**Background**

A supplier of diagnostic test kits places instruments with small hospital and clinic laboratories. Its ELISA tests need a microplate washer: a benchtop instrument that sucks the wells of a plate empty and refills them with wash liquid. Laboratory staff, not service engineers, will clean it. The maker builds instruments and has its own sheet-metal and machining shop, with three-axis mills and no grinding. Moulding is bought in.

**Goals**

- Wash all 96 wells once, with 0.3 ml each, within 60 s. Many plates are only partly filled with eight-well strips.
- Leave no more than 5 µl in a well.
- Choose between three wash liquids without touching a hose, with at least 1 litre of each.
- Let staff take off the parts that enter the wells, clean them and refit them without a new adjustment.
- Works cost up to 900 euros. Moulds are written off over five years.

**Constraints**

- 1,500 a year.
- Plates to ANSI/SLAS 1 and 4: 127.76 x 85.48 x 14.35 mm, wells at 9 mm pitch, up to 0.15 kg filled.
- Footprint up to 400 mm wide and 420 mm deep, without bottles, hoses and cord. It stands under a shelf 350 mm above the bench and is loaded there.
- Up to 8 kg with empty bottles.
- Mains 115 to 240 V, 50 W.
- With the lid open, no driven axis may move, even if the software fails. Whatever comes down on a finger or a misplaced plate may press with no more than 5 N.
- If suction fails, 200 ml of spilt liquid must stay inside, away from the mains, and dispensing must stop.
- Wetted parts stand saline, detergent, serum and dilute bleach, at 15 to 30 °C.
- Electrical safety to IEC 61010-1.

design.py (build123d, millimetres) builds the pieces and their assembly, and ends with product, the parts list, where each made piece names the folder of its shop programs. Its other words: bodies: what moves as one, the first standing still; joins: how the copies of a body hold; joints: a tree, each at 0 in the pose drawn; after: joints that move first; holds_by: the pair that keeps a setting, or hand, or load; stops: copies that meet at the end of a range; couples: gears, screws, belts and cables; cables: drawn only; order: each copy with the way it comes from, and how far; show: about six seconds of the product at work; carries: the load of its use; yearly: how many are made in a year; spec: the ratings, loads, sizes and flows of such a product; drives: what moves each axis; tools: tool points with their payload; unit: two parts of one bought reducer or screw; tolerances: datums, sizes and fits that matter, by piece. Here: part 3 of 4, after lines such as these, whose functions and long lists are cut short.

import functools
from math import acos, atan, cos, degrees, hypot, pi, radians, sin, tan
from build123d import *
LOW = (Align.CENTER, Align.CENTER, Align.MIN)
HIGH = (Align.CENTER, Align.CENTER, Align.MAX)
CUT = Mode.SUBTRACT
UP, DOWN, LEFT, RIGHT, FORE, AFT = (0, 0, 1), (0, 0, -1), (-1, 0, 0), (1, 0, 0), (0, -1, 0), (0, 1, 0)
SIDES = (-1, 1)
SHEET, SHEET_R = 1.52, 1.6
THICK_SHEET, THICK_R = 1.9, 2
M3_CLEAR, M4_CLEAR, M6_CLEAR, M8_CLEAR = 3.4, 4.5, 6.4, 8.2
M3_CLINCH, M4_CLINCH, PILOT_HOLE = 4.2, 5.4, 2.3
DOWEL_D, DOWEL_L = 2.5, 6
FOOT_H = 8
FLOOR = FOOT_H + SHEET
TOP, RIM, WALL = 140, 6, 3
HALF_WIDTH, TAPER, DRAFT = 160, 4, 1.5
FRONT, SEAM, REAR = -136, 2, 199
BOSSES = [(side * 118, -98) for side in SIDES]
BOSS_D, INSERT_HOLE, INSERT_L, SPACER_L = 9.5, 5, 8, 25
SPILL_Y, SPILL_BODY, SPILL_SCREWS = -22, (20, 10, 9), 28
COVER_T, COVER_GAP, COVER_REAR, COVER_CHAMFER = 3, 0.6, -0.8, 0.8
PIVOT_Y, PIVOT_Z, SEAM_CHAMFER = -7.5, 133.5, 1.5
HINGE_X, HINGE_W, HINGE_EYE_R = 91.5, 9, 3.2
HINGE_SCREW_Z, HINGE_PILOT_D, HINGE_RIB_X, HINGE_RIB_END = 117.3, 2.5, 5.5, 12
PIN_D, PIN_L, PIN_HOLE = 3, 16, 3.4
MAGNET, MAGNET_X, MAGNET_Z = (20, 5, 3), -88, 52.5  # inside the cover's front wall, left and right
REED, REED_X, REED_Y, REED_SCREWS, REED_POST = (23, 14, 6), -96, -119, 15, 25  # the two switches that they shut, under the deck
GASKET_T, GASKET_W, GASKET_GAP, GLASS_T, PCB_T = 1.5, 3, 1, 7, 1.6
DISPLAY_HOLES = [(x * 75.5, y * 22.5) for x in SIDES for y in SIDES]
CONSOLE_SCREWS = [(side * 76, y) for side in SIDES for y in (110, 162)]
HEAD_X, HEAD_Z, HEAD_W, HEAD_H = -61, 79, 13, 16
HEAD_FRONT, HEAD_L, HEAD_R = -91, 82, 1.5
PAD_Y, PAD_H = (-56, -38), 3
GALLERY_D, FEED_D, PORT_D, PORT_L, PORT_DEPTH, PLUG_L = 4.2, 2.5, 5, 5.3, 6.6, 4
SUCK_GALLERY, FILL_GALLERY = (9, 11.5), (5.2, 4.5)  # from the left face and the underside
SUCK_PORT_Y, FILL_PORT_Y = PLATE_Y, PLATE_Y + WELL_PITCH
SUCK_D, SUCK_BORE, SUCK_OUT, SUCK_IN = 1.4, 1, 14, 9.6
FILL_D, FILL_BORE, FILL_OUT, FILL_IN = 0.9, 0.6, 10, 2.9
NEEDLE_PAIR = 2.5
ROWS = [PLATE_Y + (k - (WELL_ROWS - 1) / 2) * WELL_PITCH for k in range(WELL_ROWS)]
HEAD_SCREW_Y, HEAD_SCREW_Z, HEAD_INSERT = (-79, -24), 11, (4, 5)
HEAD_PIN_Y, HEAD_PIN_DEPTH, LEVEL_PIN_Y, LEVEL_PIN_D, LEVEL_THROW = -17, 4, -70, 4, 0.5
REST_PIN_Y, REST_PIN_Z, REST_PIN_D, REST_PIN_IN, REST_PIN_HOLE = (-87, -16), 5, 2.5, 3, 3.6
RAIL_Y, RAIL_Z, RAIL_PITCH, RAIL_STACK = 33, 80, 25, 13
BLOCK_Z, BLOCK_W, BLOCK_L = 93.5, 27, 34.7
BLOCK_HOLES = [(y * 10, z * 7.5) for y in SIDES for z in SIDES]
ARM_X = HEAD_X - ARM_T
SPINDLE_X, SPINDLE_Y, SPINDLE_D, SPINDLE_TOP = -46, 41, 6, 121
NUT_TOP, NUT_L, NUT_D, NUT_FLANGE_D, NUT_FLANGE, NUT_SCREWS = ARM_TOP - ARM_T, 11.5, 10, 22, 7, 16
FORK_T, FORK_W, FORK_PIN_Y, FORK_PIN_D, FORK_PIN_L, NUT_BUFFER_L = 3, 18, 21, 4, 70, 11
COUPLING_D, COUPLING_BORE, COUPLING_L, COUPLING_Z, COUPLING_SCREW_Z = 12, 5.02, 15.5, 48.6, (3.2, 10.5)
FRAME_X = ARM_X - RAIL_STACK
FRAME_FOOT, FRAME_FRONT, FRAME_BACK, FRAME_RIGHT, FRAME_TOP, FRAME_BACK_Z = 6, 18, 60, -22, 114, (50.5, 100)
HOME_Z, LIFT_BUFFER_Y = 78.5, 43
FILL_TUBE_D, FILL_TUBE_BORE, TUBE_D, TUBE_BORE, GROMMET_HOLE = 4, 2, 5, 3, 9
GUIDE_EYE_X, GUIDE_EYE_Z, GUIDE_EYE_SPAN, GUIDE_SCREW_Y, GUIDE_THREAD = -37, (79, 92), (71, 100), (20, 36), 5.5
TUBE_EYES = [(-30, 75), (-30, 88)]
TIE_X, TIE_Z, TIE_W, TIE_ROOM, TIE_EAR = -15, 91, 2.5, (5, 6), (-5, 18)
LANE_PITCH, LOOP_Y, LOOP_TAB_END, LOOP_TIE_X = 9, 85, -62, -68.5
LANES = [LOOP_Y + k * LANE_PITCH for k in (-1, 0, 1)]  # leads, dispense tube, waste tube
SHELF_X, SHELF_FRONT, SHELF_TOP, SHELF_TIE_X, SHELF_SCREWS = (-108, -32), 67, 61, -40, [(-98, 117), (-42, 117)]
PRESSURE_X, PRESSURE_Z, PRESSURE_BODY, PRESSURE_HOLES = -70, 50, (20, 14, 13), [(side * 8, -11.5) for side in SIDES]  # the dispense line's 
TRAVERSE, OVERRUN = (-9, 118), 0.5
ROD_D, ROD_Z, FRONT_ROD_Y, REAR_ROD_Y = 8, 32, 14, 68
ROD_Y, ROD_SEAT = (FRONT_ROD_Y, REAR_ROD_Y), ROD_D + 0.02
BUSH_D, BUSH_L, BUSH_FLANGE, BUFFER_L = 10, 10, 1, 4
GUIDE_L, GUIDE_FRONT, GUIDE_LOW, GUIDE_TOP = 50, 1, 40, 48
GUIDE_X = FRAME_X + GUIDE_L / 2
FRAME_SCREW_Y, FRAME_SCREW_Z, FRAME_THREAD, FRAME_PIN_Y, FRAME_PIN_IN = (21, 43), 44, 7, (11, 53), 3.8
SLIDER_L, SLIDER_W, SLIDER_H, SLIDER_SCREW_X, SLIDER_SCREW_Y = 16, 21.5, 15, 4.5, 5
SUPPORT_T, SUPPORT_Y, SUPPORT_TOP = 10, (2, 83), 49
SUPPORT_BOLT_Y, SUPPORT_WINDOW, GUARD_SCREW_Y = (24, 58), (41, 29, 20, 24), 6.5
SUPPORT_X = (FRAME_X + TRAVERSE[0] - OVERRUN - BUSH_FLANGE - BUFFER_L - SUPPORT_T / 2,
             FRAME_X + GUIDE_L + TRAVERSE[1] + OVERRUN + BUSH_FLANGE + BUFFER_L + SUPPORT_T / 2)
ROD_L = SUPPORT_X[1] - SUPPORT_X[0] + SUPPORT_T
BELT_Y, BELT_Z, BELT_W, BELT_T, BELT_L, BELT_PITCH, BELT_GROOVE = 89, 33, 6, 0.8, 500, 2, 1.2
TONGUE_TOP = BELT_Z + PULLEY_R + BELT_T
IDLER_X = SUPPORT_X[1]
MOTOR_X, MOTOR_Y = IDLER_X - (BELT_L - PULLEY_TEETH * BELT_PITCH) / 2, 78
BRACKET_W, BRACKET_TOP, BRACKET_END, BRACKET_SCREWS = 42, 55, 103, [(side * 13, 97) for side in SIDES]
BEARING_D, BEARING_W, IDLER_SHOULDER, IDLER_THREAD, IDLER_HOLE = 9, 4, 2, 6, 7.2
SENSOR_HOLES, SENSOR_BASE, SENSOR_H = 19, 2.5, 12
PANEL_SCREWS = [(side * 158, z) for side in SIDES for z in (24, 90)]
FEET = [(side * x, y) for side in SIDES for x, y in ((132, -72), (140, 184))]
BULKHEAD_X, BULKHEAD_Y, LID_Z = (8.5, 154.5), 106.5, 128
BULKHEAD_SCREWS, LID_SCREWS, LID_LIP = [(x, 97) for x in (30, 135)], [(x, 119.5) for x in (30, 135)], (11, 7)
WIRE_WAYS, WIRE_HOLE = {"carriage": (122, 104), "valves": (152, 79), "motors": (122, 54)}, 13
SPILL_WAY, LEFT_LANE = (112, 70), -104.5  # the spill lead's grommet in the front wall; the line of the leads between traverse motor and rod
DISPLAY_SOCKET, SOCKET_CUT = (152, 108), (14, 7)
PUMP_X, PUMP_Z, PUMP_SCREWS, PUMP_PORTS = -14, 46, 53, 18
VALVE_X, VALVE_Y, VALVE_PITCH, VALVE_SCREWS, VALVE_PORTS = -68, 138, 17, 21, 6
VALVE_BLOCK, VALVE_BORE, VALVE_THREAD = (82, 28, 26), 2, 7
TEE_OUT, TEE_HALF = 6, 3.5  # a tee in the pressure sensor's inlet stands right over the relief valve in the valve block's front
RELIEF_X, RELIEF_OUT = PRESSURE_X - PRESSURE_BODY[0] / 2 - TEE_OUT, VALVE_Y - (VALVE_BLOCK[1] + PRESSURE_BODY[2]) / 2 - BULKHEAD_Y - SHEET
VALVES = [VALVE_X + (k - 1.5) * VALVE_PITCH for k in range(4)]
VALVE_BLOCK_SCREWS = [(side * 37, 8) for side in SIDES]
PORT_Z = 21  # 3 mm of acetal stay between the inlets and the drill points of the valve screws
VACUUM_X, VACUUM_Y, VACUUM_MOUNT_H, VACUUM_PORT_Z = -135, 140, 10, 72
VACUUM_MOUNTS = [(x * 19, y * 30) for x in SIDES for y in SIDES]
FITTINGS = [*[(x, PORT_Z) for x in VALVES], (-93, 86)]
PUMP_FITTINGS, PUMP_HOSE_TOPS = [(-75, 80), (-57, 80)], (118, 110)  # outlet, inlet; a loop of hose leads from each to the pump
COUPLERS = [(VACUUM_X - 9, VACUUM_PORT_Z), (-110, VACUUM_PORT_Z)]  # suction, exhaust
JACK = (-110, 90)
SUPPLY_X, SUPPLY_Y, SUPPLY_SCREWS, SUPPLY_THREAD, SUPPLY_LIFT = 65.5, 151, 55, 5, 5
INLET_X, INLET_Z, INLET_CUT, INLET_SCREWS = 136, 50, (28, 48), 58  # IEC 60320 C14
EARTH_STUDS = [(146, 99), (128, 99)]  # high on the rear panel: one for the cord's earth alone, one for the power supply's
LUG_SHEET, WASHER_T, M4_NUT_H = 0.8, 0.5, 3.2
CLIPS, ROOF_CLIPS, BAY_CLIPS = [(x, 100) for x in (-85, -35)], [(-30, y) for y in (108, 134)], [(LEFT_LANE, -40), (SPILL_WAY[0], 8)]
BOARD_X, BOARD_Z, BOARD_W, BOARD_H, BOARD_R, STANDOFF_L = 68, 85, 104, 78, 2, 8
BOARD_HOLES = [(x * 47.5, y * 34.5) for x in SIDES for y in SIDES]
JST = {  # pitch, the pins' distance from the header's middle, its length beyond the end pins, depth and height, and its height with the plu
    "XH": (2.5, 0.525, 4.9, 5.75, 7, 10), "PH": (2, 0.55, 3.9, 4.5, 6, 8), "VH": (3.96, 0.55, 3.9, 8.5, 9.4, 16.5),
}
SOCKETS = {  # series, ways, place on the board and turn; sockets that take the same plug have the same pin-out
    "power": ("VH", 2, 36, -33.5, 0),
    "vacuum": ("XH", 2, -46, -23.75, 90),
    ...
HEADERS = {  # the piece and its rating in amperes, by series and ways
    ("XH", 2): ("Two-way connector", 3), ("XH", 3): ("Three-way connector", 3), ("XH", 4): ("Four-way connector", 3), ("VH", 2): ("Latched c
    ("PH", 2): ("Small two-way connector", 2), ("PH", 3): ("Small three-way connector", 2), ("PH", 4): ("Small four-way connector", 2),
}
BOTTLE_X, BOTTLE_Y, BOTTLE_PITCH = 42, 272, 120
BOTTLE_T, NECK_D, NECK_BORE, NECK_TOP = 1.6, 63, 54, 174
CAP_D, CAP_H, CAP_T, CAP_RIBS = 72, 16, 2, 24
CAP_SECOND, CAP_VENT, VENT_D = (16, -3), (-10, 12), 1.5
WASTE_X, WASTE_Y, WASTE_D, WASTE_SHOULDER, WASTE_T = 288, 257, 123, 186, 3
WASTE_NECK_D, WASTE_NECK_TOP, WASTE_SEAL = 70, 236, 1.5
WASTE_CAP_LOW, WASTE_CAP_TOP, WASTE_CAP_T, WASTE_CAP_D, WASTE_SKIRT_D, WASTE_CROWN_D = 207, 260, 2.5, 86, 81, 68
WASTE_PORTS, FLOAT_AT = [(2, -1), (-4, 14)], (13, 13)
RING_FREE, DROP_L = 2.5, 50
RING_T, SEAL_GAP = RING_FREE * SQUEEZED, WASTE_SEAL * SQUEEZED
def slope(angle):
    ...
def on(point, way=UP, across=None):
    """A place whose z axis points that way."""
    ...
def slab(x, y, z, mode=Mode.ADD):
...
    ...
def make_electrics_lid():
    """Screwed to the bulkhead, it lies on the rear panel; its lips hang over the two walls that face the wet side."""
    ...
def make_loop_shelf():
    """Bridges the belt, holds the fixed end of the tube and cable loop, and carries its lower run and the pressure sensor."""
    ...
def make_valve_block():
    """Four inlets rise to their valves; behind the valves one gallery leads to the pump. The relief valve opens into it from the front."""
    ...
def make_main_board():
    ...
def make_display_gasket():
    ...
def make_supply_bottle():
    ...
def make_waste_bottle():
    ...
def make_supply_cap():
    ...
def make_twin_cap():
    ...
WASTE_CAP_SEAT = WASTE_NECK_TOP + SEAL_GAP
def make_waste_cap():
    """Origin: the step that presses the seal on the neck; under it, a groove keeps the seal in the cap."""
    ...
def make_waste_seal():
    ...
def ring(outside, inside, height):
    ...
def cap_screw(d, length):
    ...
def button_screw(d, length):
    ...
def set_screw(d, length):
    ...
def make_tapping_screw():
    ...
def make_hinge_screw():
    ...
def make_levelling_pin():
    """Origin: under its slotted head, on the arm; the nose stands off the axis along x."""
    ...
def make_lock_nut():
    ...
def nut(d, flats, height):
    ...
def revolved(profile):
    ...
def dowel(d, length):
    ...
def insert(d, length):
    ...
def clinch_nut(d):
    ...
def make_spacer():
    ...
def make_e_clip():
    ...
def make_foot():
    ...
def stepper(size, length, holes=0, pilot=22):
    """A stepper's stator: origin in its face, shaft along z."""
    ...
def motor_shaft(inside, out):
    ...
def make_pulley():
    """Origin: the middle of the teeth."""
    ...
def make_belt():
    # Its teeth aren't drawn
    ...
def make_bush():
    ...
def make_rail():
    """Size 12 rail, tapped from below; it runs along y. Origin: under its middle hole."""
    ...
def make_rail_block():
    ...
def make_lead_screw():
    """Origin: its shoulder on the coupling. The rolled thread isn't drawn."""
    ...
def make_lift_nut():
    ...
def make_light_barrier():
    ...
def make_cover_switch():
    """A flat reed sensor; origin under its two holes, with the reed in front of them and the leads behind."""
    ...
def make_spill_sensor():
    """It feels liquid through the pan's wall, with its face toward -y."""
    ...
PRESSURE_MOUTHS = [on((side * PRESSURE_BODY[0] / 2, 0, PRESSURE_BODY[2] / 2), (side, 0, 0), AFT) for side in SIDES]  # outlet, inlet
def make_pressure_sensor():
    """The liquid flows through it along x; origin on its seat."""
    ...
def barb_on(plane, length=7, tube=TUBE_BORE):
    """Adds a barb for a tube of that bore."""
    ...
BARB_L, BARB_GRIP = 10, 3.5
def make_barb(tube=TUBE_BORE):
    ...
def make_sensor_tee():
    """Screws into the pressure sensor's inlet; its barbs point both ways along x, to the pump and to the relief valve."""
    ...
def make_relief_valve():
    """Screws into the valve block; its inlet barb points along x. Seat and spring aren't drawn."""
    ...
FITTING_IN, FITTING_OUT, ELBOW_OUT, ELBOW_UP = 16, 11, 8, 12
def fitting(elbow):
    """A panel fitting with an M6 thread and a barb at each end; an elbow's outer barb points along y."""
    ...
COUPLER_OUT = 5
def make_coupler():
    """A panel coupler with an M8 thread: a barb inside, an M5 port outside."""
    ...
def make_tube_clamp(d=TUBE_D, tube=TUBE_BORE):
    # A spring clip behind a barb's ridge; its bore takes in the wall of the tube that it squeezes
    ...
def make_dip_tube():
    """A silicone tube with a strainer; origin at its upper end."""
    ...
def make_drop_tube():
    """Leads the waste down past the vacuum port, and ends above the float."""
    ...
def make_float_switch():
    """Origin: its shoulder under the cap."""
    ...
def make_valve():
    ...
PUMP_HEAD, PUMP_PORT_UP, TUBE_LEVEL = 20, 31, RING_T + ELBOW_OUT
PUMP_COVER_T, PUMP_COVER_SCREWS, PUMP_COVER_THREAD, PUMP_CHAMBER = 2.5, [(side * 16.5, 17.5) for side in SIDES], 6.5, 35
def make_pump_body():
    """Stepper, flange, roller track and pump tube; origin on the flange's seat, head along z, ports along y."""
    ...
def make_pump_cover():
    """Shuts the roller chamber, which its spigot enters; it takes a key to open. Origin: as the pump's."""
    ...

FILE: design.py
def make_pump_rotor():
    with BuildPart() as rotor:
        rod((0, 0, -38), UP, 5, 38 + PUMP_HEAD - 1)
        for z in (3.5, PUMP_HEAD - 4.5):
            rod((0, 0, z), UP, 26, 2)
        with Locations((0, 0, 5.5)), PolarLocations(9.5, 3):
            Cylinder(4.5, PUMP_HEAD - 10, align=LOW)
    return rotor.part


def make_vacuum_pump():
    """Origin: under the middle of its base plate."""
    port_z = VACUUM_PORT_Z - FLOOR - VACUUM_MOUNT_H
    with BuildPart() as pump:
        with BuildSketch():
            RectangleRounded(48, 70, 4)
            with Locations(VACUUM_MOUNTS):
                Circle(M3_CLEAR / 2, mode=CUT)
        extrude(amount=2)
        slab((-15, 15), (-24, 4), (2, port_z - 9))
        with BuildSketch(Plane.XY.offset(port_z - 9)):
            with Locations((0, -10)):
                RectangleRounded(38, 28, 4)
        extrude(amount=18)
        rod((0, 4, 22), AFT, 30, 42)
        bore([(side * 9, 4, port_z) for side in SIDES], FORE, PORT_D, 6)
    return pump.part


FILTER_D, FILTER_ELBOW = 56, 15


def make_filter():
    """A disc filter with an M5 stud; its swivel elbow points along y."""
    rim = FILTER_D / 2
    with BuildPart() as part:
        turned([(0, -6), (2.5, -6), (2.5, 0), (5, 0), (5, 2), (rim - 3, 4), (rim, 4), (rim, 8), (rim - 3, 8), (4, 10), (4, FILTER_ELBOW + 3), (0, FILTER_ELBOW + 3)])
        barb_on(Plane(origin=(0, 3, FILTER_ELBOW), z_dir=AFT), ELBOW_UP - 3)
    return part.part


def make_vacuum_mount():
    """A rubber bobbin with an M3 stud below and an M3 thread above."""
    return revolved([(0, -5), (1.5, -5), (1.5, 0), (5, 0), (5, VACUUM_MOUNT_H), (1.5, VACUUM_MOUNT_H), (1.5, VACUUM_MOUNT_H - 5.5), (0, VACUUM_MOUNT_H - 5.5)])


def grommet(sheet, hole=GROMMET_HOLE, inside=7):
    lip = hole / 2 + 1.5
    return revolved([(inside / 2, -1.5), (lip, -1.5), (lip, 0), (hole / 2, 0), (hole / 2, sheet), (lip, sheet), (lip, sheet + 1.5), (inside / 2, sheet + 1.5)])


SOCKET_IN, PLUG_OUT = 11, 12


def make_display_socket():
    """Snaps into the bulkhead; origin on its outer face, z outward."""
    width, height = SOCKET_CUT
    with BuildPart() as part:
        Box(width + 3, height + 3, 1.5, align=LOW)
        Box(width - 0.2, height - 0.2, SOCKET_IN, align=HIGH)
        slab((-width / 2 - 0.5, width / 2 + 0.5), (-1.5, 1.5), (-SHEET - 2, -SHEET))
        slab((1.2 - width / 2, width / 2 - 1.2), (1.2 - height / 2, height / 2 - 1.2), (-6, 2), CUT)
        slab((-2, 2), (0, height), (-6, -3.9), CUT)  # window for the plug's latch
    return part.part


def make_display_plug():
    width, height = SOCKET_CUT
    with BuildPart() as plug:
        slab((1.3 - width / 2, width / 2 - 1.3), (1.3 - height / 2, height / 2 - 1.3), (-6, 1.5))
        with BuildSketch(Plane.YZ):  # latch
            Polygon((height / 2 - 1.3, -6), (height / 2 - 0.8, -4), (height / 2 - 1.3, -4), align=None)
        extrude(amount=1.5, both=True)
        slab((-width / 2, width / 2), (-height / 2, height / 2), (1.5, PLUG_OUT))
    return plug.part


TERMINALS = {"live": -19, "neutral": -9.5, "earth": 0, "minus": 9.5, "plus": 19}


def make_power_supply():
    with BuildPart() as supply:
        Box(99, 82, 30, align=LOW)
        slab((35.5, 50), (-39, 39), (6, 30), CUT)
        slab((37, 48), (-24, 24), (6, 16))
        bore([(42.5, y, 16) for y in TERMINALS.values()], DOWN, 7, 3)
        with Locations((-7, 0, 30)), GridLocations(9, 9, 8, 8):
            Cylinder(2.5, 1, align=HIGH, mode=CUT)
        bore([(side * SUPPLY_SCREWS / 2, 0, 0) for side in SIDES], UP, 3, SUPPLY_THREAD)
    return supply.part


INLET_TABS = {"live": 14, "neutral": 5, "earth": -14}


def make_mains_inlet():
    """Rocker switch, fuse drawer and C14 socket; origin on the panel, z outward."""
    with BuildPart() as inlet:
        with BuildSketch():
            RectangleRounded(31, INLET_SCREWS + 8, 3)
            with GridLocations(0, INLET_SCREWS, 1, 2):
                Circle(M3_CLEAR / 2, mode=CUT)
        extrude(amount=2.5)
        Box(INLET_CUT[0] - 1, INLET_CUT[1] - 1, 24, align=HIGH)
        slab((-9, 9), (11, 22), (2.5, 6))
        slab((-11, 11), (1, 8), (2.5, 3.5))
        slab((-12, 12), (-20, -3.5), (-13, 3), CUT)
        for y in INLET_TABS.values():
            slab((-3.15, 3.15), (y - 1.5, y + 1.5), (-32, -24))
    return inlet.part


def make_mains_plug():
    """The cord's angled C13 end, in the inlet's coordinates; the cord leaves along x."""
    with BuildPart() as plug:
        slab((-11.9, 11.9), (-19.9, -3.6), (-13, 3))
        with BuildSketch(Plane.XY.offset(3)):
            with Locations((0, -11.75)):
                RectangleRounded(30, 20, 4)
        extrude(amount=20)
        rod((0, -11.75, 14), RIGHT, 11, 28)
    return plug.part


def make_wall_plug():
    """A CEE 7/7 plug lying on its side; the cord leaves along x."""
    with BuildPart() as plug:
        rod((-18, 0, 18), RIGHT, 36, 18)
        with Locations(on((0, 0, 18), RIGHT)):
            Cone(18, 5, 35, align=LOW)
        for side in SIDES:
            rod((-18, side * 9.5, 18), LEFT, 4.8, 19)
    return plug.part


def make_jack():
    return revolved([(0, -13), (3.25, -13), (3.25, -8), (4, -8), (4, 0), (5, 0), (5, 2), (2.8, 2), (2.8, -7), (0, -7)])


def make_ring_terminal():
    with BuildPart() as lug:
        Cylinder(4, LUG_SHEET, align=LOW)
        slab((-14, 0), (-2, 2), (0, LUG_SHEET))
        slab((-14, -7), (-3, 3), (0, 3.4))
        rod((0, 0, 0), UP, 4.3, 1, CUT)
    return lug.part


def cable_tie(sheet):
    """Round a tube or the leads, which run along x, and through two slots of a sheet; origin on the sheet's near face."""
    deep, wide = TIE_ROOM
    with BuildPart() as tie:
        with BuildSketch(Plane.YZ) as loop:
            for grow, mode in ((1, Mode.ADD), (0, CUT)):
                with Locations((0, (deep - sheet) / 2)):
                    Rectangle(wide + 2 * grow, deep + sheet + 2 * grow, mode=mode)
            fillet(loop.vertices().filter_by(lambda v: v.Y > 0), 1.5)
        extrude(amount=TIE_W / 2, both=True)
        slab((-2.2, 2.2), (-2, 2), (-sheet - 3.5, -sheet))
    return tie.part


def make_cable_clip():
    with BuildPart() as clip:
        Box(12, 10, 7, align=LOW)
        slab((-6, 6), (-3.8, 5), (1, 6), CUT)
        slab((-6, 6), (4, 5), (2.5, 6))
    return clip.part


def socket(series, ways):
    """A JST header with its plug in it."""
    pitch, _, ends, depth, height, mated = JST[series]
    length = (ways - 1) * pitch + ends
    with BuildPart() as part:
        Box(length, depth, height, align=LOW)
        Box(length - 1.6, depth - 1.6, mated, align=LOW)
    return part.part


def make_display():
    """Origin: the board's face that lies on the console's bosses."""
    with BuildPart() as display:
        Box(160, 54, PCB_T, align=HIGH)
        Box(140, 52, GLASS_T, align=LOW)
        slab((34, 46), (14, 20), (-PCB_T - 6, -PCB_T))
        bore([(x, y, 0) for x, y in DISPLAY_HOLES], DOWN, 3.2, PCB_T)
    return display.part


# ---------------------------------------------------------------- Places

LIFT_AXIS = Pos(SPINDLE_X, SPINDLE_Y, 0)
X_MOTOR = on((MOTOR_X, MOTOR_Y, BELT_Z), AFT, UP)
PULLEY = X_MOTOR * Pos(0, 0, BELT_Y - MOTOR_Y)
IDLER = on((IDLER_X, SUPPORT_Y[1], BELT_Z), AFT, UP)
PUMP = on((PUMP_X, REAR, PUMP_Z), AFT, LEFT)
VACUUM = Pos(VACUUM_X, VACUUM_Y, FLOOR + VACUUM_MOUNT_H)
INLET = on((INLET_X, REAR, INLET_Z), AFT, LEFT)
EARTHS = [on((x, PANEL_Y, z), FORE, UP) for x, z in EARTH_STUDS]
SUPPLY = Pos(SUPPLY_X, SUPPLY_Y, FLOOR + SUPPLY_LIFT)
BULKHEAD_PORT = on((BULKHEAD_X[0], *DISPLAY_SOCKET), LEFT, AFT)
VALVE_TOP = FLOOR + VALVE_BLOCK[2]
DISPLAY = SCREEN.offset(-DISPLAY_SEAT).location
BOTTLES = [(BOTTLE_X + k * BOTTLE_PITCH, BOTTLE_Y) for k in (-1, 0, 1)]
WALL_PLUG = Pos(-170, 268, 0) * Rot(0, 0, -60)
RAIL_PLANE = lambda z: on((FRAME_X, RAIL_Y, z), RIGHT, AFT)
COLOURS = ["Black", "Yellow", "Grey", "Red", "Blue", "Pale blue"]
CAP_PORTS = [(*BOTTLES[0], NECK_TOP + CAP_T), (*BOTTLES[1], NECK_TOP + CAP_T), (BOTTLES[1][0] + CAP_SECOND[0], BOTTLE_Y + CAP_SECOND[1], NECK_TOP + CAP_T),
             (*BOTTLES[2], NECK_TOP + CAP_T), *[(WASTE_X + x, WASTE_Y + y, WASTE_CAP_TOP) for x, y in WASTE_PORTS]]

COUPLER_PORTS = [on((x, REAR + COUPLER_OUT, z), AFT, LEFT) for x, z in COUPLERS]
REAR_PORTS = [on((x, REAR, z), AFT, LEFT) for x, z in FITTINGS]
PUMP_ELBOWS = [on((x, REAR, z), AFT, LEFT) for x, z in PUMP_FITTINGS]
PUMP_HOSE_ENDS = [(PUMP * on((side * PUMP_PORTS / 2, PUMP_PORT_UP - 7, TUBE_LEVEL), AFT, UP), place * on((0, ELBOW_UP - 6.5, TUBE_LEVEL), AFT, UP))
                  for side, place in zip(SIDES, PUMP_ELBOWS)]
PRESSURE_PORTS = [PRESSURE * mouth for mouth in PRESSURE_MOUTHS]
RELIEF = on((RELIEF_X, VALVE_Y - VALVE_BLOCK[1] / 2, PORT_Z), FORE, UP)
RELIEF_BARBS = [*[PRESSURE_PORTS[1] * on((side * (TEE_HALF + 0.5), 0, TEE_OUT), (side, 0, 0), UP) for side in SIDES],
                RELIEF * on((TEE_HALF + 0.5, 0, RELIEF_OUT), RIGHT, AFT)]  # the tee's lower and upper barb, the relief valve's
COVER_SWITCHES = [Pos(x, REED_Y, FOOT_H + REED_POST) for x in (REED_X, -REED_X)]
COVER_MAGNETS = [on((x, FRONT + COVER_T + MAGNET_Z * slope(DRAFT), MAGNET_Z), (0, 1, -slope(DRAFT)), RIGHT) for x in (MAGNET_X, -MAGNET_X)]
VACUUM_PORTS = [(VACUUM_X + side * 9, VACUUM_Y + 4, VACUUM_PORT_Z) for side in SIDES]
GALLERY_ENDS = [(VALVE_X + side * VALVE_BLOCK[0] / 2, VALVE_Y - VALVE_PORTS / 2, PORT_Z) for side in SIDES]
HEAD_PORTS = [(HEAD_X + HEAD_W + PAD_H, SUCK_PORT_Y, HEAD_Z + SUCK_GALLERY[1]), (HEAD_X + HEAD_W + PAD_H, FILL_PORT_Y, HEAD_Z + FILL_GALLERY[1])]
DISPENSE_BARBS = [on(HEAD_PORTS[1], RIGHT, AFT), PRESSURE_PORTS[0]]
# Every joint after the pump is clamped. Free needles take 0.12 bar; if they are blocked, the pressure sensor stops the pump at 0.5 bar, and the buzzer sounds; if it fails, the relief valve opens at 1 bar
TUBE_CLAMPS = [*PUMP_HOSE_ENDS[0], PUMP_ELBOWS[0] * on((0, 0, RING_T - FITTING_IN + 6.5), DOWN, AFT), *RELIEF_BARBS]
FLOAT, FLOAT_Z = (WASTE_X + FLOAT_AT[0], WASTE_Y + FLOAT_AT[1]), WASTE_CAP_TOP - WASTE_CAP_T - SEAL_GAP


def socket_place(name):
    x, y, turn = SOCKETS[name][2:]
    return BOARD.location * Pos(x, y, PCB_T) * Rot(0, 0, turn)


def socket_places(*kind):
    return [socket_place(name) for name in SOCKETS if SOCKETS[name][:2] == kind]


if __name__ == "__main__":
    m3_6, m3_8, m4_8 = button_screw(3, 6), cap_screw(3, 8), button_screw(4, 8)
    tapping, plug, barb, barrier = make_tapping_screw(), make_gallery_plug(), make_barb(), make_light_barrier()
    hinge, pin, support, bush, foot = make_hinge_block(), dowel(PIN_D, PIN_L), make_rod_support(), make_bush(), make_foot()
    guide_rod, buffer, pad = dowel(ROD_D, ROD_L), ring(14, ROD_D - 0.3, BUFFER_L), revolved([(0, 0), (0, -2), (2.5, -2), (3, 0)])
    long_needle, short_needle, valve, mount = make_aspirate_needle(), make_dispense_needle(), make_valve(), make_vacuum_mount()
    wall_grommet, frame_grommet, m3_clinch, m4_clinch = grommet(SHEET, WIRE_HOLE, 10), grommet(THICK_SHEET), clinch_nut(3), clinch_nut(4)
    bottle, cap, straight, elbow, dip = make_supply_bottle(), make_supply_cap(), fitting(False), fitting(True), make_dip_tube()
    colour, m6_nut, m8_nut, m3_grub, m4_grub = ring(10, 6, RING_FREE), nut(6, 10, 3.2), nut(8, 13, 4), set_screw(3, 4), set_screw(4, 10)
    m3_insert, m4_insert, rest_pin, standoff = insert(3, 4), insert(4, INSERT_L), dowel(REST_PIN_D, 6), ring(M3_CLINCH, 3, STANDOFF_L)
    inner_ring, outer_ring = ring(5.6, 4, BEARING_W), ring(BEARING_D, 5.7, BEARING_W)
    lock_nut, m3_5, lug, lock_washer, m4_nut = make_lock_nut(), button_screw(3, 5), make_ring_terminal(), ring(8, 4.3, WASHER_T), nut(4, 7, M4_NUT_H)
    headers, small_dowel, carriage_tie = {kind: socket(*kind) for kind in HEADERS}, dowel(DOWEL_D, DOWEL_L), cable_tie(THICK_SHEET)
    colour_places = [[place * Pos(0, 0, (RING_T - RING_FREE) / 2) for place in (rear, Pos(*port))]
                     for rear, port in zip(REAR_PORTS + COUPLER_PORTS[:1], CAP_PORTS)]
    assembly = Compound(children=[
        Location() * make_chassis(),  # Chassis-1
        Location() * make_housing(),  # Housing-1
        Location() * make_console(),  # Console-1
        Location() * make_rear_cover(),  # Rear cover-1
        Location() * make_cover(),  # Cover-1
        Location() * make_tray(),  # Plate tray-1
        Location() * make_drip_pan(),  # Drip pan-1
        SPILL * make_spill_sensor(),  # Spill sensor-1
        *[Pos(x, y, FLOOR + SENSOR_BASE) * m3_6 for x, y in SPILL_HOLES],  # Spill sensor screw
        *[place * Box(*MAGNET, align=LOW) for place in COVER_MAGNETS],  # Cover magnet
        *[place * make_cover_switch() for place in COVER_SWITCHES],  # Cover switch
        *[Pos(x, y, FOOT_H) * ring(M3_CLINCH, 3, REED_POST) for x, y in REED_HOLES],  # Switch standoff
        *[Pos(x, y, FOOT_H + REED_POST + REED[2]) * button_screw(3, 12) for x, y in REED_HOLES],  # Switch screw
        *[on((side * HINGE_X, PIVOT_Y, PIVOT_Z), RIGHT, AFT) * hinge for side in SIDES],  # Hinge block
        *[on((side * (HINGE_X + HINGE_W / 2), PIVOT_Y, PIVOT_Z), (-side, 0, 0)) * pin for side in SIDES],  # Hinge pin
        *[on((side * HINGE_X, HINGE_SEAT_Y, HINGE_SCREW_Z), AFT) * make_hinge_screw() for side in SIDES],  # Hinge screw
        DISPLAY * make_display(),  # Touch display-1
        DISPLAY * Pos(0, 0, GLASS_T + GASKET_GAP - GASKET_T) * make_display_gasket(),  # Display gasket-1
        *[DISPLAY * on((x, y, -PCB_T), DOWN) * tapping for x, y in DISPLAY_HOLES],  # Display screw
        *[on((x, y, TOP - WALL), DOWN) * tapping for x, y in CONSOLE_SCREWS],  # Console screw
        *[on((x, y, FLOOR + SPACER_L), DOWN) * m4_insert for x, y in BOSSES],  # Boss insert
        *[Pos(x, y, FLOOR) * make_spacer() for x, y in BOSSES],  # Deck spacer
        *[on((x, y, FOOT_H), DOWN) * m4_8 for x, y in BOSSES],  # Housing screw
        *[place * m4_8 for place in side_places()],  # Side screw
        *[place * on((0, 0, -WALL - SHEET), DOWN) * m4_clinch for place in side_places()],  # Side nut
        *[on((x, REAR + WALL, z), AFT) * button_screw(3, 8) for x, z in PANEL_SCREWS],  # Rear cover screw
        *[on((x, y, FOOT_H), DOWN) * m4_clinch for x, y in M4_FLOOR_NUTS],  # Floor nut
        *[on((x, y, FOOT_H), DOWN) * m3_clinch for x, y in M3_FLOOR_NUTS],  # Small floor nut
        *[on((x, PANEL_Y, z), FORE) * m3_clinch for x, z in PANEL_SCREWS + INLET_HOLES],  # Panel nut
        *[Pos(x, y, FLOOR) * m3_clinch for x, y in FEET],  # Foot nut
        *[Pos(x, y, FOOT_H) * foot for x, y in FEET],  # Rubber foot
        *[on((x, y, FOOT_H - 4), DOWN) * button_screw(3, 8) for x, y in FEET],  # Foot screw
        # Traverse
        *[Pos(x, 0, 0) * support for x in SUPPORT_X],  # Rod support
        *[Pos(x, y, SUPPORT_TOP) * cap_screw(4, 45) for x in SUPPORT_X for y in SUPPORT_BOLT_Y],  # Support bolt
        *[on((SUPPORT_X[0] - SUPPORT_T / 2, y, ROD_Z), RIGHT) * guide_rod for y in ROD_Y],  # Guide rod
        *[Pos(x, y, ROD_Z + ROD_D / 2 + 10) * m4_grub for x in SUPPORT_X for y in ROD_Y],  # Rod set screw
        *[on((x - side * SUPPORT_T / 2, REAR_ROD_Y, ROD_Z), (-side, 0, 0)) * buffer for x, side in zip(SUPPORT_X, SIDES)],  # Traverse buffer
        Pos(0, 0, SUPPORT_TOP) * make_splash_guard(),  # Splash guard-1
        *[Pos(x, GUARD_SCREW_Y, SUPPORT_TOP + SHEET) * m3_6 for x in SUPPORT_X],  # Guard screw
        Pos(MOTOR_X, 0, 0) * make_motor_bracket(),  # Motor bracket-1
        *[Pos(MOTOR_X + x, y, FLOOR + SHEET) * button_screw(4, 6) for x, y in BRACKET_SCREWS],  # Bracket screw
        X_MOTOR * stepper(42.3, 38, 31),  # Traverse motor-1
        X_MOTOR * motor_shaft(34, 24),  # Traverse rotor-1
        *[on((MOTOR_X + x, MOTOR_Y + SHEET, z), AFT) * m3_5 for x, z in X_MOTOR_SCREWS],  # Traverse motor screw
        PULLEY * make_pulley(),  # Drive pulley-1
        PULLEY * on((6, 0, 7.5), RIGHT) * m3_grub,  # Pulley set screw-1
        on(((MOTOR_X + IDLER_X) / 2, BELT_Y, BELT_Z), AFT, RIGHT) * make_belt(),  # Toothed belt-1
        IDLER * make_idler_shaft(),  # Idler shaft-1
        IDLER * on((0, 0, IDLER_SEAT), DOWN) * make_idler_wheel(),  # Idler wheel-1
        *[IDLER * Pos(0, 0, IDLER_SHOULDER + k * BEARING_W) * inner_ring for k in range(2)],  # Idler inner ring
        *[IDLER * Pos(0, 0, IDLER_SHOULDER + k * BEARING_W) * outer_ring for k in range(2)],  # Idler outer ring
        IDLER * Pos(0, 0, IDLER_SEAT + 0.05) * make_e_clip(),  # Idler clip-1
        X_SENSOR * barrier,  # Traverse home sensor-1
        *[place * m3_6 for place in sensor_screws(X_SENSOR, SENSOR_BASE)],  # Floor sensor screw
        # Carriage
        Location() * make_guide_block(),  # Guide block-1
        *[on((GUIDE_X + side * GUIDE_L / 2, REAR_ROD_Y, ROD_Z), (side, 0, 0)) * bush for side in SIDES],  # Guide bush
        Pos(GUIDE_X, FRONT_ROD_Y, ROD_Z) * make_slider(),  # Slider-1
        *[on((x, y, GUIDE_LOW - SLIDER_H), DOWN) * cap_screw(3, 20) for x, y in SLIDER_SCREWS],  # Slider screw
        Pos(GUIDE_X, BELT_Y, TONGUE_TOP) * make_belt_clamp(),  # Belt clamp-1
        *[Pos(x, y, TONGUE_TOP + SHEET) * m3_8 for x, y in BELT_SCREWS],  # Clamp screw
        LIFT_AXIS * Pos(0, 0, GUIDE_LOW) * stepper(35.2, 28, 26),  # Lift motor-1
        LIFT_AXIS * Pos(0, 0, GUIDE_LOW) * motor_shaft(24, 15),  # Lift rotor-1
        *[Pos(x, y, GUIDE_TOP - COUNTERBORE[1]) * m3_8 for x, y in LIFT_MOTOR_SCREWS],  # Lift motor screw
        LIFT_AXIS * Pos(0, 0, COUPLING_Z) * make_slotted_coupling(),  # Slotted coupling-1
        *[LIFT_AXIS * on((6, 0, COUPLING_Z + z), RIGHT) * m3_grub for z in COUPLING_SCREW_Z],  # Coupling set screw
        LIFT_AXIS * Pos(0, 0, COUPLING_Z + COUPLING_L) * make_lead_screw(),  # Lead screw-1
        Location() * make_lift_frame(),  # Lift frame-1
        *[on((FRAME_X - THICK_SHEET, y, FRAME_SCREW_Z), LEFT) * button_screw(3, 8) for y in FRAME_SCREW_Y],  # Frame screw
        *[on((FRAME_X + FRAME_PIN_IN, y, FRAME_SCREW_Z), LEFT) * small_dowel for y in FRAME_PIN_Y],  # Frame pin
        *[on((FRAME_X + 2.4, y, z), LEFT) * small_dowel for y, z in RAIL_PINS],  # Rail pin
        Pos(SPINDLE_X, FORK_PIN_Y, GUIDE_LOW) * dowel(FORK_PIN_D, FORK_PIN_L),  # Fork pin-1
        Location() * make_tube_guide(),  # Tube guide-1
        *[on((GUIDE_RIGHT + SHEET, y, FRAME_SCREW_Z), RIGHT) * m3_6 for y in GUIDE_SCREW_Y],  # Tube guide screw
        *[on((GUIDE_EYE_X, 0, z), AFT) * grommet(SHEET) for z in GUIDE_EYE_Z],  # Guide grommet
        RAIL_PLANE(RAIL_Z) * make_rail(),  # Lift rail-1
        *[on((FRAME_X - THICK_SHEET, RAIL_Y, z), LEFT) * button_screw(4, 6) for z in RAIL_SCREW_Z],  # Rail screw
        *[on((FRAME_X + 8, LIFT_BUFFER_Y, z), way) * pad for z, way in ((GUIDE_TOP, DOWN), (FRAME_TOP, UP))],  # Lift buffer
        *[on((x, FRAME_BACK, z), AFT) * frame_grommet for x, z in TUBE_EYES],  # Frame grommet
        LIFT_SENSORS[0] * barrier,  # Lift home sensor-1
        LIFT_SENSORS[1] * barrier,  # Spindle sensor-1
        *[screw * button_screw(3, 10) for place in LIFT_SENSORS for screw in sensor_screws(place, SENSOR_BASE)],  # Lift sensor screw
        *[screw * Rot(180, 0, 0) * lock_nut for place in LIFT_SENSORS for screw in sensor_screws(place, -THICK_SHEET)],  # Lift sensor nut
        on((TIE_X, FRAME_BACK, TIE_Z), FORE, UP) * carriage_tie,  # Carriage tie-1
        *[Pos(LOOP_TIE_X, y, LOOP_TAB_TOP) * carriage_tie for y in LANES],  # Carriage tie
        Location() * make_loop_shelf(),  # Loop shelf-1
        *[Pos(x, y, FLOOR + SHEET) * m3_6 for x, y in SHELF_SCREWS],  # Shelf screw
        *[Pos(SHELF_TIE_X, y, SHELF_TOP) * cable_tie(SHEET) for y in LANES],  # Shelf tie
        # Wash head
        RAIL_PLANE(BLOCK_Z) * make_rail_block(),  # Rail block-1
        Location() * make_head_arm(),  # Head arm-1
        *[on((HEAD_X, RAIL_Y + y, BLOCK_Z + z), RIGHT) * m3_6 for y, z in BLOCK_HOLES],  # Arm screw
        LIFT_AXIS * Pos(0, 0, NUT_TOP) * make_lift_nut(),  # Lift nut-1
        LIFT_AXIS * Pos(0, 0, NUT_TOP - NUT_FLANGE - FORK_T) * make_lift_fork(),  # Lift fork-1
        *[LIFT_AXIS * on((0, side * NUT_SCREWS / 2, NUT_TOP - NUT_FLANGE - FORK_T), DOWN) * button_screw(3, 8) for side in SIDES],  # Fork screw
        LIFT_AXIS * Pos(0, 0, COUPLING_Z + COUPLING_L) * ring(NUT_D - 0.5, SPINDLE_D - 0.2, NUT_BUFFER_L),  # Nut buffer-1
        *[on((HEAD_X, y, z), LEFT) * small_dowel for y, z in BLOCK_PINS],  # Block pin
        on((ARM_X, HEAD_PIN_Y, HEAD_LINE), RIGHT) * small_dowel,  # Head pin-1
        on((ARM_X, LEVEL_PIN_Y, HEAD_LINE), LEFT, AFT) * make_levelling_pin(),  # Levelling pin-1
        Pos(HEAD_X, HEAD_FRONT, HEAD_Z) * make_manifold(),  # Manifold-1
        *[Pos(HEAD_X + SUCK_GALLERY[0], y, HEAD_Z - SUCK_OUT) * long_needle for y in ROWS],  # Aspirate needle
        *[Pos(HEAD_X + SUCK_GALLERY[0] - NEEDLE_PAIR, y, HEAD_Z - FILL_OUT) * short_needle for y in ROWS],  # Dispense needle
        *[on((HEAD_X + x, y, HEAD_Z + z), way) * plug for y, way in ((HEAD_FRONT, FORE), (HEAD_FRONT + HEAD_L, AFT)) for x, z in (SUCK_GALLERY, FILL_GALLERY)],  # Gallery plug
        on(HEAD_PORTS[0], RIGHT) * barb,  # Head barb-1
        *[place * make_barb(FILL_TUBE_BORE) for place in DISPENSE_BARBS],  # Dispense barb
        *[place * Pos(0, 0, BARB_GRIP) * make_tube_clamp(FILL_TUBE_D, FILL_TUBE_BORE) for place in DISPENSE_BARBS],  # Dispense clamp
        *[on((HEAD_X + HEAD_W - REST_PIN_IN, y, HEAD_Z + REST_PIN_Z), RIGHT) * rest_pin for y in REST_PIN_Y],  # Rest pin
        *[on((HEAD_X, y, HEAD_LINE), LEFT) * m3_insert for y in HEAD_SCREW_Y],  # Head insert
        *[on((ARM_X, y, HEAD_LINE), LEFT) * m3_6 for y in HEAD_SCREW_Y],  # Head screw
        # Pumps and valves
        *[on((x, PANEL_Y, z), FORE) * m3_clinch for x, z in PUMP_HOLES],  # Pump nut
        PUMP * make_pump_body(),  # Dispense pump-1
        PUMP * make_pump_rotor(),  # Pump rotor-1
        PUMP * make_pump_cover(),  # Pump cover-1
        *[PUMP * Pos(x, y, PUMP_HEAD + PUMP_COVER_T) * button_screw(3, 8) for x, y in PUMP_COVER_SCREWS],  # Pump cover screw
        *[PUMP * Pos(0, side * PUMP_SCREWS / 2, 2.5) * m3_6 for side in SIDES],  # Pump screw
        PRESSURE * make_pressure_sensor(),  # Pressure sensor-1
        *[PRESSURE * Pos(x, y, SENSOR_BASE) * m3_6 for x, y in PRESSURE_HOLES],  # Pressure sensor screw
        *[PRESSURE * on((x, y, -SHEET), DOWN) * m3_clinch for x, y in PRESSURE_HOLES],  # Shelf nut
        PRESSURE_PORTS[1] * make_sensor_tee(),  # Sensor tee-1
        RELIEF * make_relief_valve(),  # Relief valve-1
        Pos(VALVE_X, VALVE_Y, FLOOR) * make_valve_block(),  # Valve block-1
        *[Pos(VALVE_X + x, VALVE_Y + y, VALVE_TOP) * cap_screw(3, 30) for x, y in VALVE_BLOCK_SCREWS],  # Valve block screw
        on(GALLERY_ENDS[0], LEFT) * plug,  # Gallery plug-5
        *[on((x, VALVE_Y + VALVE_BLOCK[1] / 2, PORT_Z), AFT) * barb for x in VALVES],  # Inlet barb
        on(GALLERY_ENDS[1], RIGHT) * barb,  # Outlet barb-1
        *[Pos(x, VALVE_Y, VALVE_TOP) * valve for x in VALVES],  # Selector valve
        *[Pos(x, VALVE_Y + side * VALVE_SCREWS / 2, VALVE_TOP + 8) * cap_screw(3, 14) for x in VALVES for side in SIDES],  # Valve screw
        VACUUM * make_vacuum_pump(),  # Vacuum pump-1
        *[VACUUM * Pos(x, y, -VACUUM_MOUNT_H) * mount for x, y in VACUUM_MOUNTS],  # Pump mount
        *[VACUUM * Pos(x, y, 2) * m3_6 for x, y in VACUUM_MOUNTS],  # Mount screw
        *[on(port, AFT) * barb for port in VACUUM_PORTS],  # Vacuum barb
        *[place * Pos(0, 0, -COUPLER_OUT) * make_coupler() for place in COUPLER_PORTS],  # Panel coupler
        *[on((x, PANEL_Y, z), FORE) * m8_nut for x, z in COUPLERS],  # Coupler nut
        COUPLER_PORTS[0] * Pos(0, 0, RING_T) * make_filter(),  # Air filter-1
        COUPLER_PORTS[1] * revolved([(0, -4), (2.5, -4), (2.5, 0), (4, 0), (4, 4), (3, 16), (0, 16)]),  # Silencer-1
        *[place * Pos(0, 0, RING_T) * elbow for place in REAR_PORTS + PUMP_ELBOWS],  # Panel elbow
        *[place * on((0, 0, -SHEET), DOWN) * m6_nut for place in REAR_PORTS + PUMP_ELBOWS],  # Elbow nut
        *[place * Pos(0, 0, (RING_T - RING_FREE) / 2) * colour for place in PUMP_ELBOWS],  # White ring
        *[place * make_tube_clamp() for place in TUBE_CLAMPS],  # Tube clamp
        # Electrics
        Location() * make_bulkhead(),  # Bulkhead-1
        *[Pos(x, y, FLOOR + SHEET) * m3_6 for x, y in BULKHEAD_SCREWS],  # Bulkhead screw
        *[on((BULKHEAD_X[0], y, z), RIGHT) * wall_grommet for y, z in WIRE_WAYS.values()],  # Grommet
        on((SPILL_WAY[0], BULKHEAD_Y, SPILL_WAY[1]), AFT) * wall_grommet,  # Grommet-4
        Location() * make_electrics_lid(),  # Electrics lid-1
        *[on((x, BULKHEAD_Y + SHEET, z), AFT) * m3_clinch for x, z in LID_SCREWS],  # Lid nut
        *[on((x, BULKHEAD_Y - SHEET, z), FORE) * m3_6 for x, z in LID_SCREWS],  # Lid screw
        BULKHEAD_PORT * make_display_socket(),  # Display socket-1
        BULKHEAD_PORT * make_display_plug(),  # Display plug-1
        SUPPLY * make_power_supply(),  # Power supply-1
        *[Pos(x, y, FLOOR) * ring(12, M3_CLEAR, SUPPLY_LIFT) for x, y in SUPPLY_HOLES],  # Supply spacer
        *[on((x, y, FOOT_H), DOWN) * button_screw(3, 10) for x, y in SUPPLY_HOLES],  # Supply screw
        INLET * make_mains_inlet(),  # Mains inlet-1
        *[on((x, REAR + 2.5, z), AFT) * m3_6 for x, z in INLET_HOLES],  # Inlet screw
        INLET * make_mains_plug(),  # Cord connector-1
        WALL_PLUG * make_wall_plug(),  # Mains plug-1
        *[place * Pos(0, 0, -SHEET) * revolved([(0, 0), (2, 0), (2, 11.5), (1.55, 12), (0, 12)]) for place in EARTHS],  # Earth stud
        *[place * Pos(0, 0, WASHER_T) * lug for place in EARTHS],  # Earth terminal
        *[place * Pos(0, 0, z) * lock_washer for z in (0, WASHER_T + LUG_SHEET) for place in EARTHS],  # Earth washer
        *[place * Pos(0, 0, LUG_SHEET + 2 * WASHER_T) * m4_nut for place in EARTHS],  # Earth nut
        *[Pos(x, y, FLOOR) * make_cable_clip() for x, y in CLIPS],  # Cable clip
        *[on((x, y, TOP - WALL), DOWN, AFT) * make_cable_clip() for x, y in ROOF_CLIPS],  # Cable clip
        *[on((x, y, FLOOR), UP, FORE) * make_cable_clip() for x, y in BAY_CLIPS],  # Cable clip
        on((JACK[0], REAR, JACK[1]), AFT) * make_jack(),  # Level socket-1
        on((JACK[0], PANEL_Y, JACK[1]), FORE) * m8_nut,  # Socket nut-1
        on((JACK[0], REAR + 2, JACK[1]), AFT) * revolved([(0, -9), (2.75, -9), (2.75, 0), (4.5, 0), (4.5, 11), (0, 11)]),  # Level plug-1
        *[BOARD.location * Pos(x, y, -STANDOFF_L) * standoff for x, y in BOARD_HOLES],  # Board standoff

        BOARD.location * make_main_board(),  # Main board-1
        *[BOARD.location * Pos(x, y, PCB_T) * m3_6 for x, y in BOARD_HOLES],  # Board screw
        *[place * headers["XH", 2] for place in socket_places("XH", 2)],  # Two-way connector
        *[place * headers["XH", 3] for place in socket_places("XH", 3)],  # Three-way connector
        *[place * headers["XH", 4] for place in socket_places("XH", 4)],  # Four-way connector
        *[place * headers["VH", 2] for place in socket_places("VH", 2)],  # Latched connector
        *[place * headers["PH", 2] for place in socket_places("PH", 2)],  # Small two-way connector
        *[place * headers["PH", 3] for place in socket_places("PH", 3)],  # Small three-way connector
        *[place * headers["PH", 4] for place in socket_places("PH", 4)],  # Small four-way connector
        # Bottles
        *[Pos(x, y, 0) * bottle for x, y in BOTTLES],  # Supply bottle
        *[Pos(x, y, NECK_TOP) * cap for x, y in BOTTLES[::2]],  # Supply cap
        Pos(*BOTTLES[1], NECK_TOP) * make_twin_cap(),  # Twin cap-1
        Pos(WASTE_X, WASTE_Y, 0) * make_waste_bottle(),  # Waste bottle-1
        Pos(WASTE_X, WASTE_Y, WASTE_CAP_SEAT) * make_waste_cap(),  # Waste cap-1
        Pos(WASTE_X, WASTE_Y, WASTE_CAP_SEAT - WASTE_SEAL) * make_waste_seal(),  # Waste seal-1
        *[Pos(x, y, z + RING_T) * straight for x, y, z in CAP_PORTS],  # Cap fitting
        *[on((x, y, z - (CAP_T if z < WASTE_CAP_LOW else WASTE_CAP_T)), DOWN) * m6_nut for x, y, z in CAP_PORTS],  # Fitting nut
        *[Pos(x, y, NECK_TOP + CAP_T + RING_T - FITTING_IN + 7) * dip for x, y in BOTTLES],  # Dip tube
        Pos(*CAP_PORTS[4]) * Pos(0, 0, RING_T - FITTING_IN + 7) * make_drop_tube(),  # Drop tube-1
        Pos(*FLOAT, FLOAT_Z) * make_float_switch(),  # Float switch-1
        Pos(*FLOAT, FLOAT_Z + (SEAL_GAP - WASTE_SEAL) / 2) * ring(13, 8, WASTE_SEAL),  # Float seal-1
        Pos(*FLOAT, WASTE_CAP_TOP) * m8_nut,  # Float nut-1
        *[place * colour for place in colour_places[0]],  # Black ring
        *[place * colour for place in colour_places[1]],  # Yellow ring
        *[place * colour for place in colour_places[2]],  # Grey ring
        *[place * colour for place in colour_places[3]],  # Red ring
        *[place * colour for place in colour_places[4]],  # Blue ring
        *[place * colour for place in colour_places[5]],  # Pale blue ring
    ])

# ---------------------------------------------------------------- Cables and tubes


def point(body, at, way):
    return [body, [round(v, 2) for v in Vector(at)], [round(v, 3) for v in Vector(way).normalized()]]


def bent(body, radius, *corners):
    """Straight runs from corner to corner, each corner taken at that radius."""
    corners = [Vector(c) for c in corners]
    ways = [(b - a).normalized() for a, b in zip(corners, corners[1:])]
    stations = [(corners[0], ways[0])]
    for corner, before, after in zip(corners[1:], ways, ways[1:]):
        reach = radius * slope(before.get_angle(after) / 2)
        stations += [(corner - before * reach, before), (corner + after * reach, after)]
    stations.append((corners[-1], ways[-1]))
    return [point(body, at, way) for k, (at, way) in enumerate(stations) if k == 0 or (at - stations[k - 1][0]).length > 0.5]


def draped(body, first, last, *places):
    """A smooth run through the places, which sets out one way and arrives another."""
    places = [Vector(p) for p in places]
    ways = [first, *((b - a).normalized() + (c - b).normalized() for a, b, c in zip(places, places[1:], places[2:])), last]
    return [point(body, at, way) for at, way in zip(places, ways)]


def cable(d, finish, through):
    return {"d": d, "finish": finish, "through": through}


def plugged(name, y=168, across=0):
    """The last corner of a lead, and its end in the plug, so many pitches off its middle."""
    pitch, *_, mated = JST[SOCKETS[name][0]]
    end = (socket_place(name) * Pos(across * pitch, 0, mated)).position
    return (end.X, y, end.Z), end


def terminal(name):
    return SUPPLY_X + 48, SUPPLY_Y + TERMINALS[name], SUPPLY.position.Z + 11


def earth_wire(k, *corners):
    """Down from a ring terminal's barrel, and forward over the inlet."""
    barrel, knee = ((EARTHS[k] * Pos(-distance, 0, WASHER_T + 1.7)).position for distance in (14, 21.5))
    return bent("frame", 7, barrel, knee, (knee.X, corners[0][1], knee.Z), *corners)


def inlet_tab(name):
    return (INLET * Pos(0, INLET_TABS[name], -32)).position


def mains_wire(name):
    tab, end = inlet_tab(name), terminal(name)
    return bent("frame", 9, tab, (tab.X, end[1], tab.Z), (tab.X, end[1], end[2]), end)


def supply_wire(name, across, x, y):
    start, (corner, end) = terminal(name), plugged("power", y, across)
    return bent("frame", 7.5, start, (x, *start[1:]), (x, *corner[1:]), corner, end)


def pair(d, colours, through):
    """Two wires side by side; a stepper's are twisted pairs, one to each winding."""
    beside = lambda side: [[body, [round(v + side * 0.36 * d, 2) for v in at], way] for body, at, way in through]
    return [cable(d, f"{colour} plastic", beside(side)) for side, colour in zip(SIDES, colours)]


def through_bulkhead(way, dy, dz, x=0):
    """A place on a lead's line through one of the bulkhead's grommets."""
    y, z = WIRE_WAYS[way]
    return x, y + dy, z + dz


def into_board(name, way, dy, dz, y=168):
    """The corners from a grommet to a lead's plug."""
    corner, end = plugged(name, y)
    return through_bulkhead(way, dy, dz, end.X), corner, end


# The rolling loop is a U that lies on its side, on the wet side: its upper run is tied to the lift frame, its lower run to the shelf.
# Tubes and leads are LOOP_L long between these ties, which still leaves a full half circle at the right end of the traverse.
LOOP_HIGH, LOOP_LOW = LOOP_TAB_TOP + TUBE_D / 2, SHELF_TOP + TUBE_D / 2
LOOP_R = (LOOP_HIGH - LOOP_LOW) / 2
LOOP_L = round(LOOP_TIE_X + TRAVERSE[1] - SHELF_TIE_X + pi * LOOP_R + 10)
LOOP_BEND_X = (LOOP_TIE_X + SHELF_TIE_X + pi * LOOP_R - LOOP_L) / 2


def looped(radius, y, out, before, after):
    """From the carriage's corners, round the loop in the lane at y and that far out from its middle line, to the frame's corners."""
    high, low, apex = LOOP_HIGH + out, LOOP_LOW - out, LOOP_BEND_X - LOOP_R - out
    return (bent("carriage", radius, *before, (LOOP_TIE_X - TIE_W, y, high)) + bent("frame", LOOP_R + out, (LOOP_BEND_X, y, high), (apex, y, high), (apex, y, low), (LOOP_BEND_X, y, low))
            + bent("frame", radius, (SHELF_TIE_X, y, low), *after))


def carriage_lead(name, dy, out, *corners):
    """Over the lift frame's back, round the rolling loop, and up through the bulkhead's first grommet to the board."""
    y, x, high, low = LANES[0] + dy, -4 - 1.6 * dy, LOOP_HIGH + out, LOOP_LOW - out
    top, riser = Vector(corners[-1]), through_bulkhead("carriage", -1.6 * out, 1.6 * dy, x)
    return looped(6, y, out, [*corners, (top.X, top.Y, high), (top.X, y, high)],
                  [(x, y, low), (x, riser[1], low), riser, *into_board(name, "carriage", -1.6 * out, 1.6 * dy)])


def cover_leads():
    """Down from the switch, along the floor over the traverse motor's leads, and with them through the bulkhead."""
    start, over = (COVER_SWITCHES[0] * Pos(0, 3.5, REED[2] / 2)).position, FLOOR_RUN + 3.6
    return bent("frame", 5, start, start + Vector(0, 8, 0), (REED_X, -98, FLOOR_RUN), (LEFT_LANE, -82, FLOOR_RUN), (LEFT_LANE, 0, FLOOR_RUN), (LEFT_LANE, 20, over),
                (LEFT_LANE, 99.8, over), (-93, 99.8, FLOOR_RUN + 1.9), (-27, 99.8, FLOOR_RUN + 1.9), (-22, 99.8, over + 6), (-22, 124.9, over + 6),
                *(through_bulkhead("motors", 2.9, 2, x) for x in (-22, 62)), *plugged("cover", 130))


def second_cover_leads():
    """From the right switch along the floor, beside the spill lead, and with it through the bulkhead's front grommet."""
    start, x, z = (COVER_SWITCHES[1] * Pos(0, 3.5, REED[2] / 2)).position, SPILL_WAY[0] + 2.5, SPILL_WAY[1]
    return bent("frame", 5, start, start + Vector(0, 8, 0), (-REED_X, -98, FLOOR_RUN), (x, -70, FLOOR_RUN), (x, BULKHEAD_Y - 10, FLOOR_RUN),
                (x, BULKHEAD_Y - 10, z), (x, 152, z), *plugged("second cover", 166))


def spill_lead():
    """Along the floor past the idler, and up through the bulkhead's front grommet."""
    start, (x, z), (corner, end) = (SPILL * Pos(0, SPILL_BODY[1] / 2, FLOOR_RUN - FLOOR)).position, SPILL_WAY, plugged("spill", 162)
    return bent("frame", 7, start, (x, SPILL_Y, FLOOR_RUN), (x, BULKHEAD_Y - 10, FLOOR_RUN), (x, BULKHEAD_Y - 10, z), (x, 144, z), (end.X, 144, z), corner, end)


def pump_hose(k):
    """A loop from a barb of the pump to its panel elbow; both point up, so that it is pushed on with the pump in place."""
    start, end = (place.position for place in PUMP_HOSE_ENDS[k])
    return bent("frame", 3 * TUBE_D, start, (start.X, start.Y, PUMP_HOSE_TOPS[k]), (end.X, end.Y, PUMP_HOSE_TOPS[k]), end)


def head_tube(port, eye, d, lean, *corners):
    """From a barb on the manifold, in a bow that flattens as the head sinks, loosely through tube guide and lift frame, and round the rolling loop."""
    start, radius, (x, z), y, level = Vector(HEAD_PORTS[port]), 3 * d, TUBE_EYES[eye], LANES[eye + 1], GUIDE_EYE_Z[eye]
    barb = start + Vector(BARB_L, 0, 0)
    apex = barb + Vector(radius, radius, 0)
    turn = degrees(acos(1 - (apex.X - GUIDE_EYE_X) / (2 * radius)))
    middle = Vector((apex.X + GUIDE_EYE_X) / 2, apex.Y + radius * sin(radians(turn)), (apex.Z + level) / 2)
    bow = [point("head", start + Vector(BARB_GRIP, 0, 0), RIGHT), point("head", barb, RIGHT), point("head", apex, AFT),
           point("carriage", middle, (-sin(radians(turn)), cos(radians(turn)), 0))]
    before = [(GUIDE_EYE_X, 2 * middle.Y - apex.Y, level), (GUIDE_EYE_X, 8, level), (x, 28, z), (x, y, z), (x - lean, y, LOOP_HIGH)]
    return bow + looped(radius, y, 0, before, corners)


def to_elbow(k, *places):
    """A tube from a bottle's cap to its elbow on the rear panel; the last is the filter's."""
    x, y, z = CAP_PORTS[k]
    elbow = (REAR_PORTS[k] * Pos(0, 0, TUBE_LEVEL) if k < len(REAR_PORTS) else COUPLER_PORTS[0] * Pos(0, 0, RING_T + FILTER_ELBOW)).position
    return draped("frame", UP, DOWN, (x, y, z + RING_T + 5), *places, elbow + Vector(0, 0, ELBOW_UP + 4)) + [point("frame", elbow + Vector(0, 0, ELBOW_UP - 6), DOWN)]


def inner_barb(fitting, run=0):
    """A panel fitting's inner barb, or a corner that far in front of it."""
    return fitting[0], REAR + RING_T - FITTING_IN + 6 - run, fitting[1]


SILICONE, MILKY, LEAD_WIRE = "clear silicone", "#c4c8d0 rubber", "dark grey rubber"
WINDINGS, POLES = ("red", "white"), ("red", "black")
FLOOR_RUN, ROOF_RUN = FLOOR + 3, TOP - WALL - 3.5
LIFT_RISER = (SPINDLE_X + 21.8, 52)  # the lift motor's leads rise close to the guide block, within the buffer's length
VACUUM_LEAD = (VACUUM_X + 15, 171, FLOOR + VACUUM_MOUNT_H + 22)
DISPLAY_LEAD = [(DISPLAY * Pos(40, 17, z)).position for z in (-PCB_T - 6, -18)]
PLUG_END, SOCKET_END = ((BULKHEAD_PORT * Pos(0, 0, z)).position for z in (PLUG_OUT, -SOCKET_IN))
PRESSURE_LEAD = (PRESSURE * Pos(0, PRESSURE_BODY[1] / 2, PRESSURE_BODY[2] - 2.8)).position
PRESSURE_OUT = (PRESSURE_PORTS[0] * Pos(0, 0, BARB_GRIP)).position
TEE_LOW, TEE_TOP, RELIEF_TOP = (place.position for place in RELIEF_BARBS)
OVER_VALVES = VALVE_TOP + 58
VALVE_LEADS = [(-2.8, 1.4), (0, 2.9), (0, 0), (-2.8, -1.4)]  # their places in the grommet

# Mains 115 to 240 V, 0.6 A: cord, fused and switched inlet, live and neutral wires, power supply.
#   The switch cuts every drive; the galvanised chassis is earthed at a stud of its own. All of it lies in the bulkhead's box, which only 24 V and less leave.
# 24 V, 2.2 A, of which a wash draws 1.8 A at most, from the power supply by the red and black wires to J1 of the main board, which feeds:
#   traverse motor (1 A a phase) from driver U3 by J2; lift motor (0.6 A) from U4 by J3 and the loop; dispense pump (1.1 A) from U5 by J4
#   vacuum pump (0.5 A) from Q1 by J5; selector valves 1 to 4 (0.1 A each) from Q2 to Q5 by J6 to J9
#   The three drivers' enable line runs through the left cover switch, by J15; the right one, by J18, turns on Q6, which feeds the drivers their 24 V.
#   With the cover open or either lead broken, no stepper has current, whatever the program does; the controller reads both switches and compares them
# 5 V, 0.5 A, from the board's step-down converter: traverse home sensor J10, lift home sensor J11, spindle sensor J12, touch display by J14 and the display socket,
#   spill sensor J16 and pressure sensor J17, either of which stops the dispense pump
# 3.3 V, 50 mA, from the board's regulator: controller, program memory, and the waste bottle's float switch by the level socket and J13
# No lead fits a socket of another kind: the supply has VH 2, coils XH 2, sensors XH 3, steppers XH 4, the float PH 2, the cover switches PH 3 and the display PH 4
CABLES = [
    cable(2.2, "brown plastic", mains_wire("live")),
    cable(2.2, "blue plastic", mains_wire("neutral")),
    cable(2.2, "green plastic", earth_wire(0, (INLET_X, 152, inlet_tab("earth").Z), inlet_tab("earth"))),
    cable(2.2, "green plastic", earth_wire(1, (EARTH_STUDS[1][0], *terminal("earth")[1:]), terminal("earth"))),
    cable(2, "red plastic", supply_wire("plus", -0.5, 125, 159)),
    cable(2, "black plastic", supply_wire("minus", 0.5, 122, 164)),
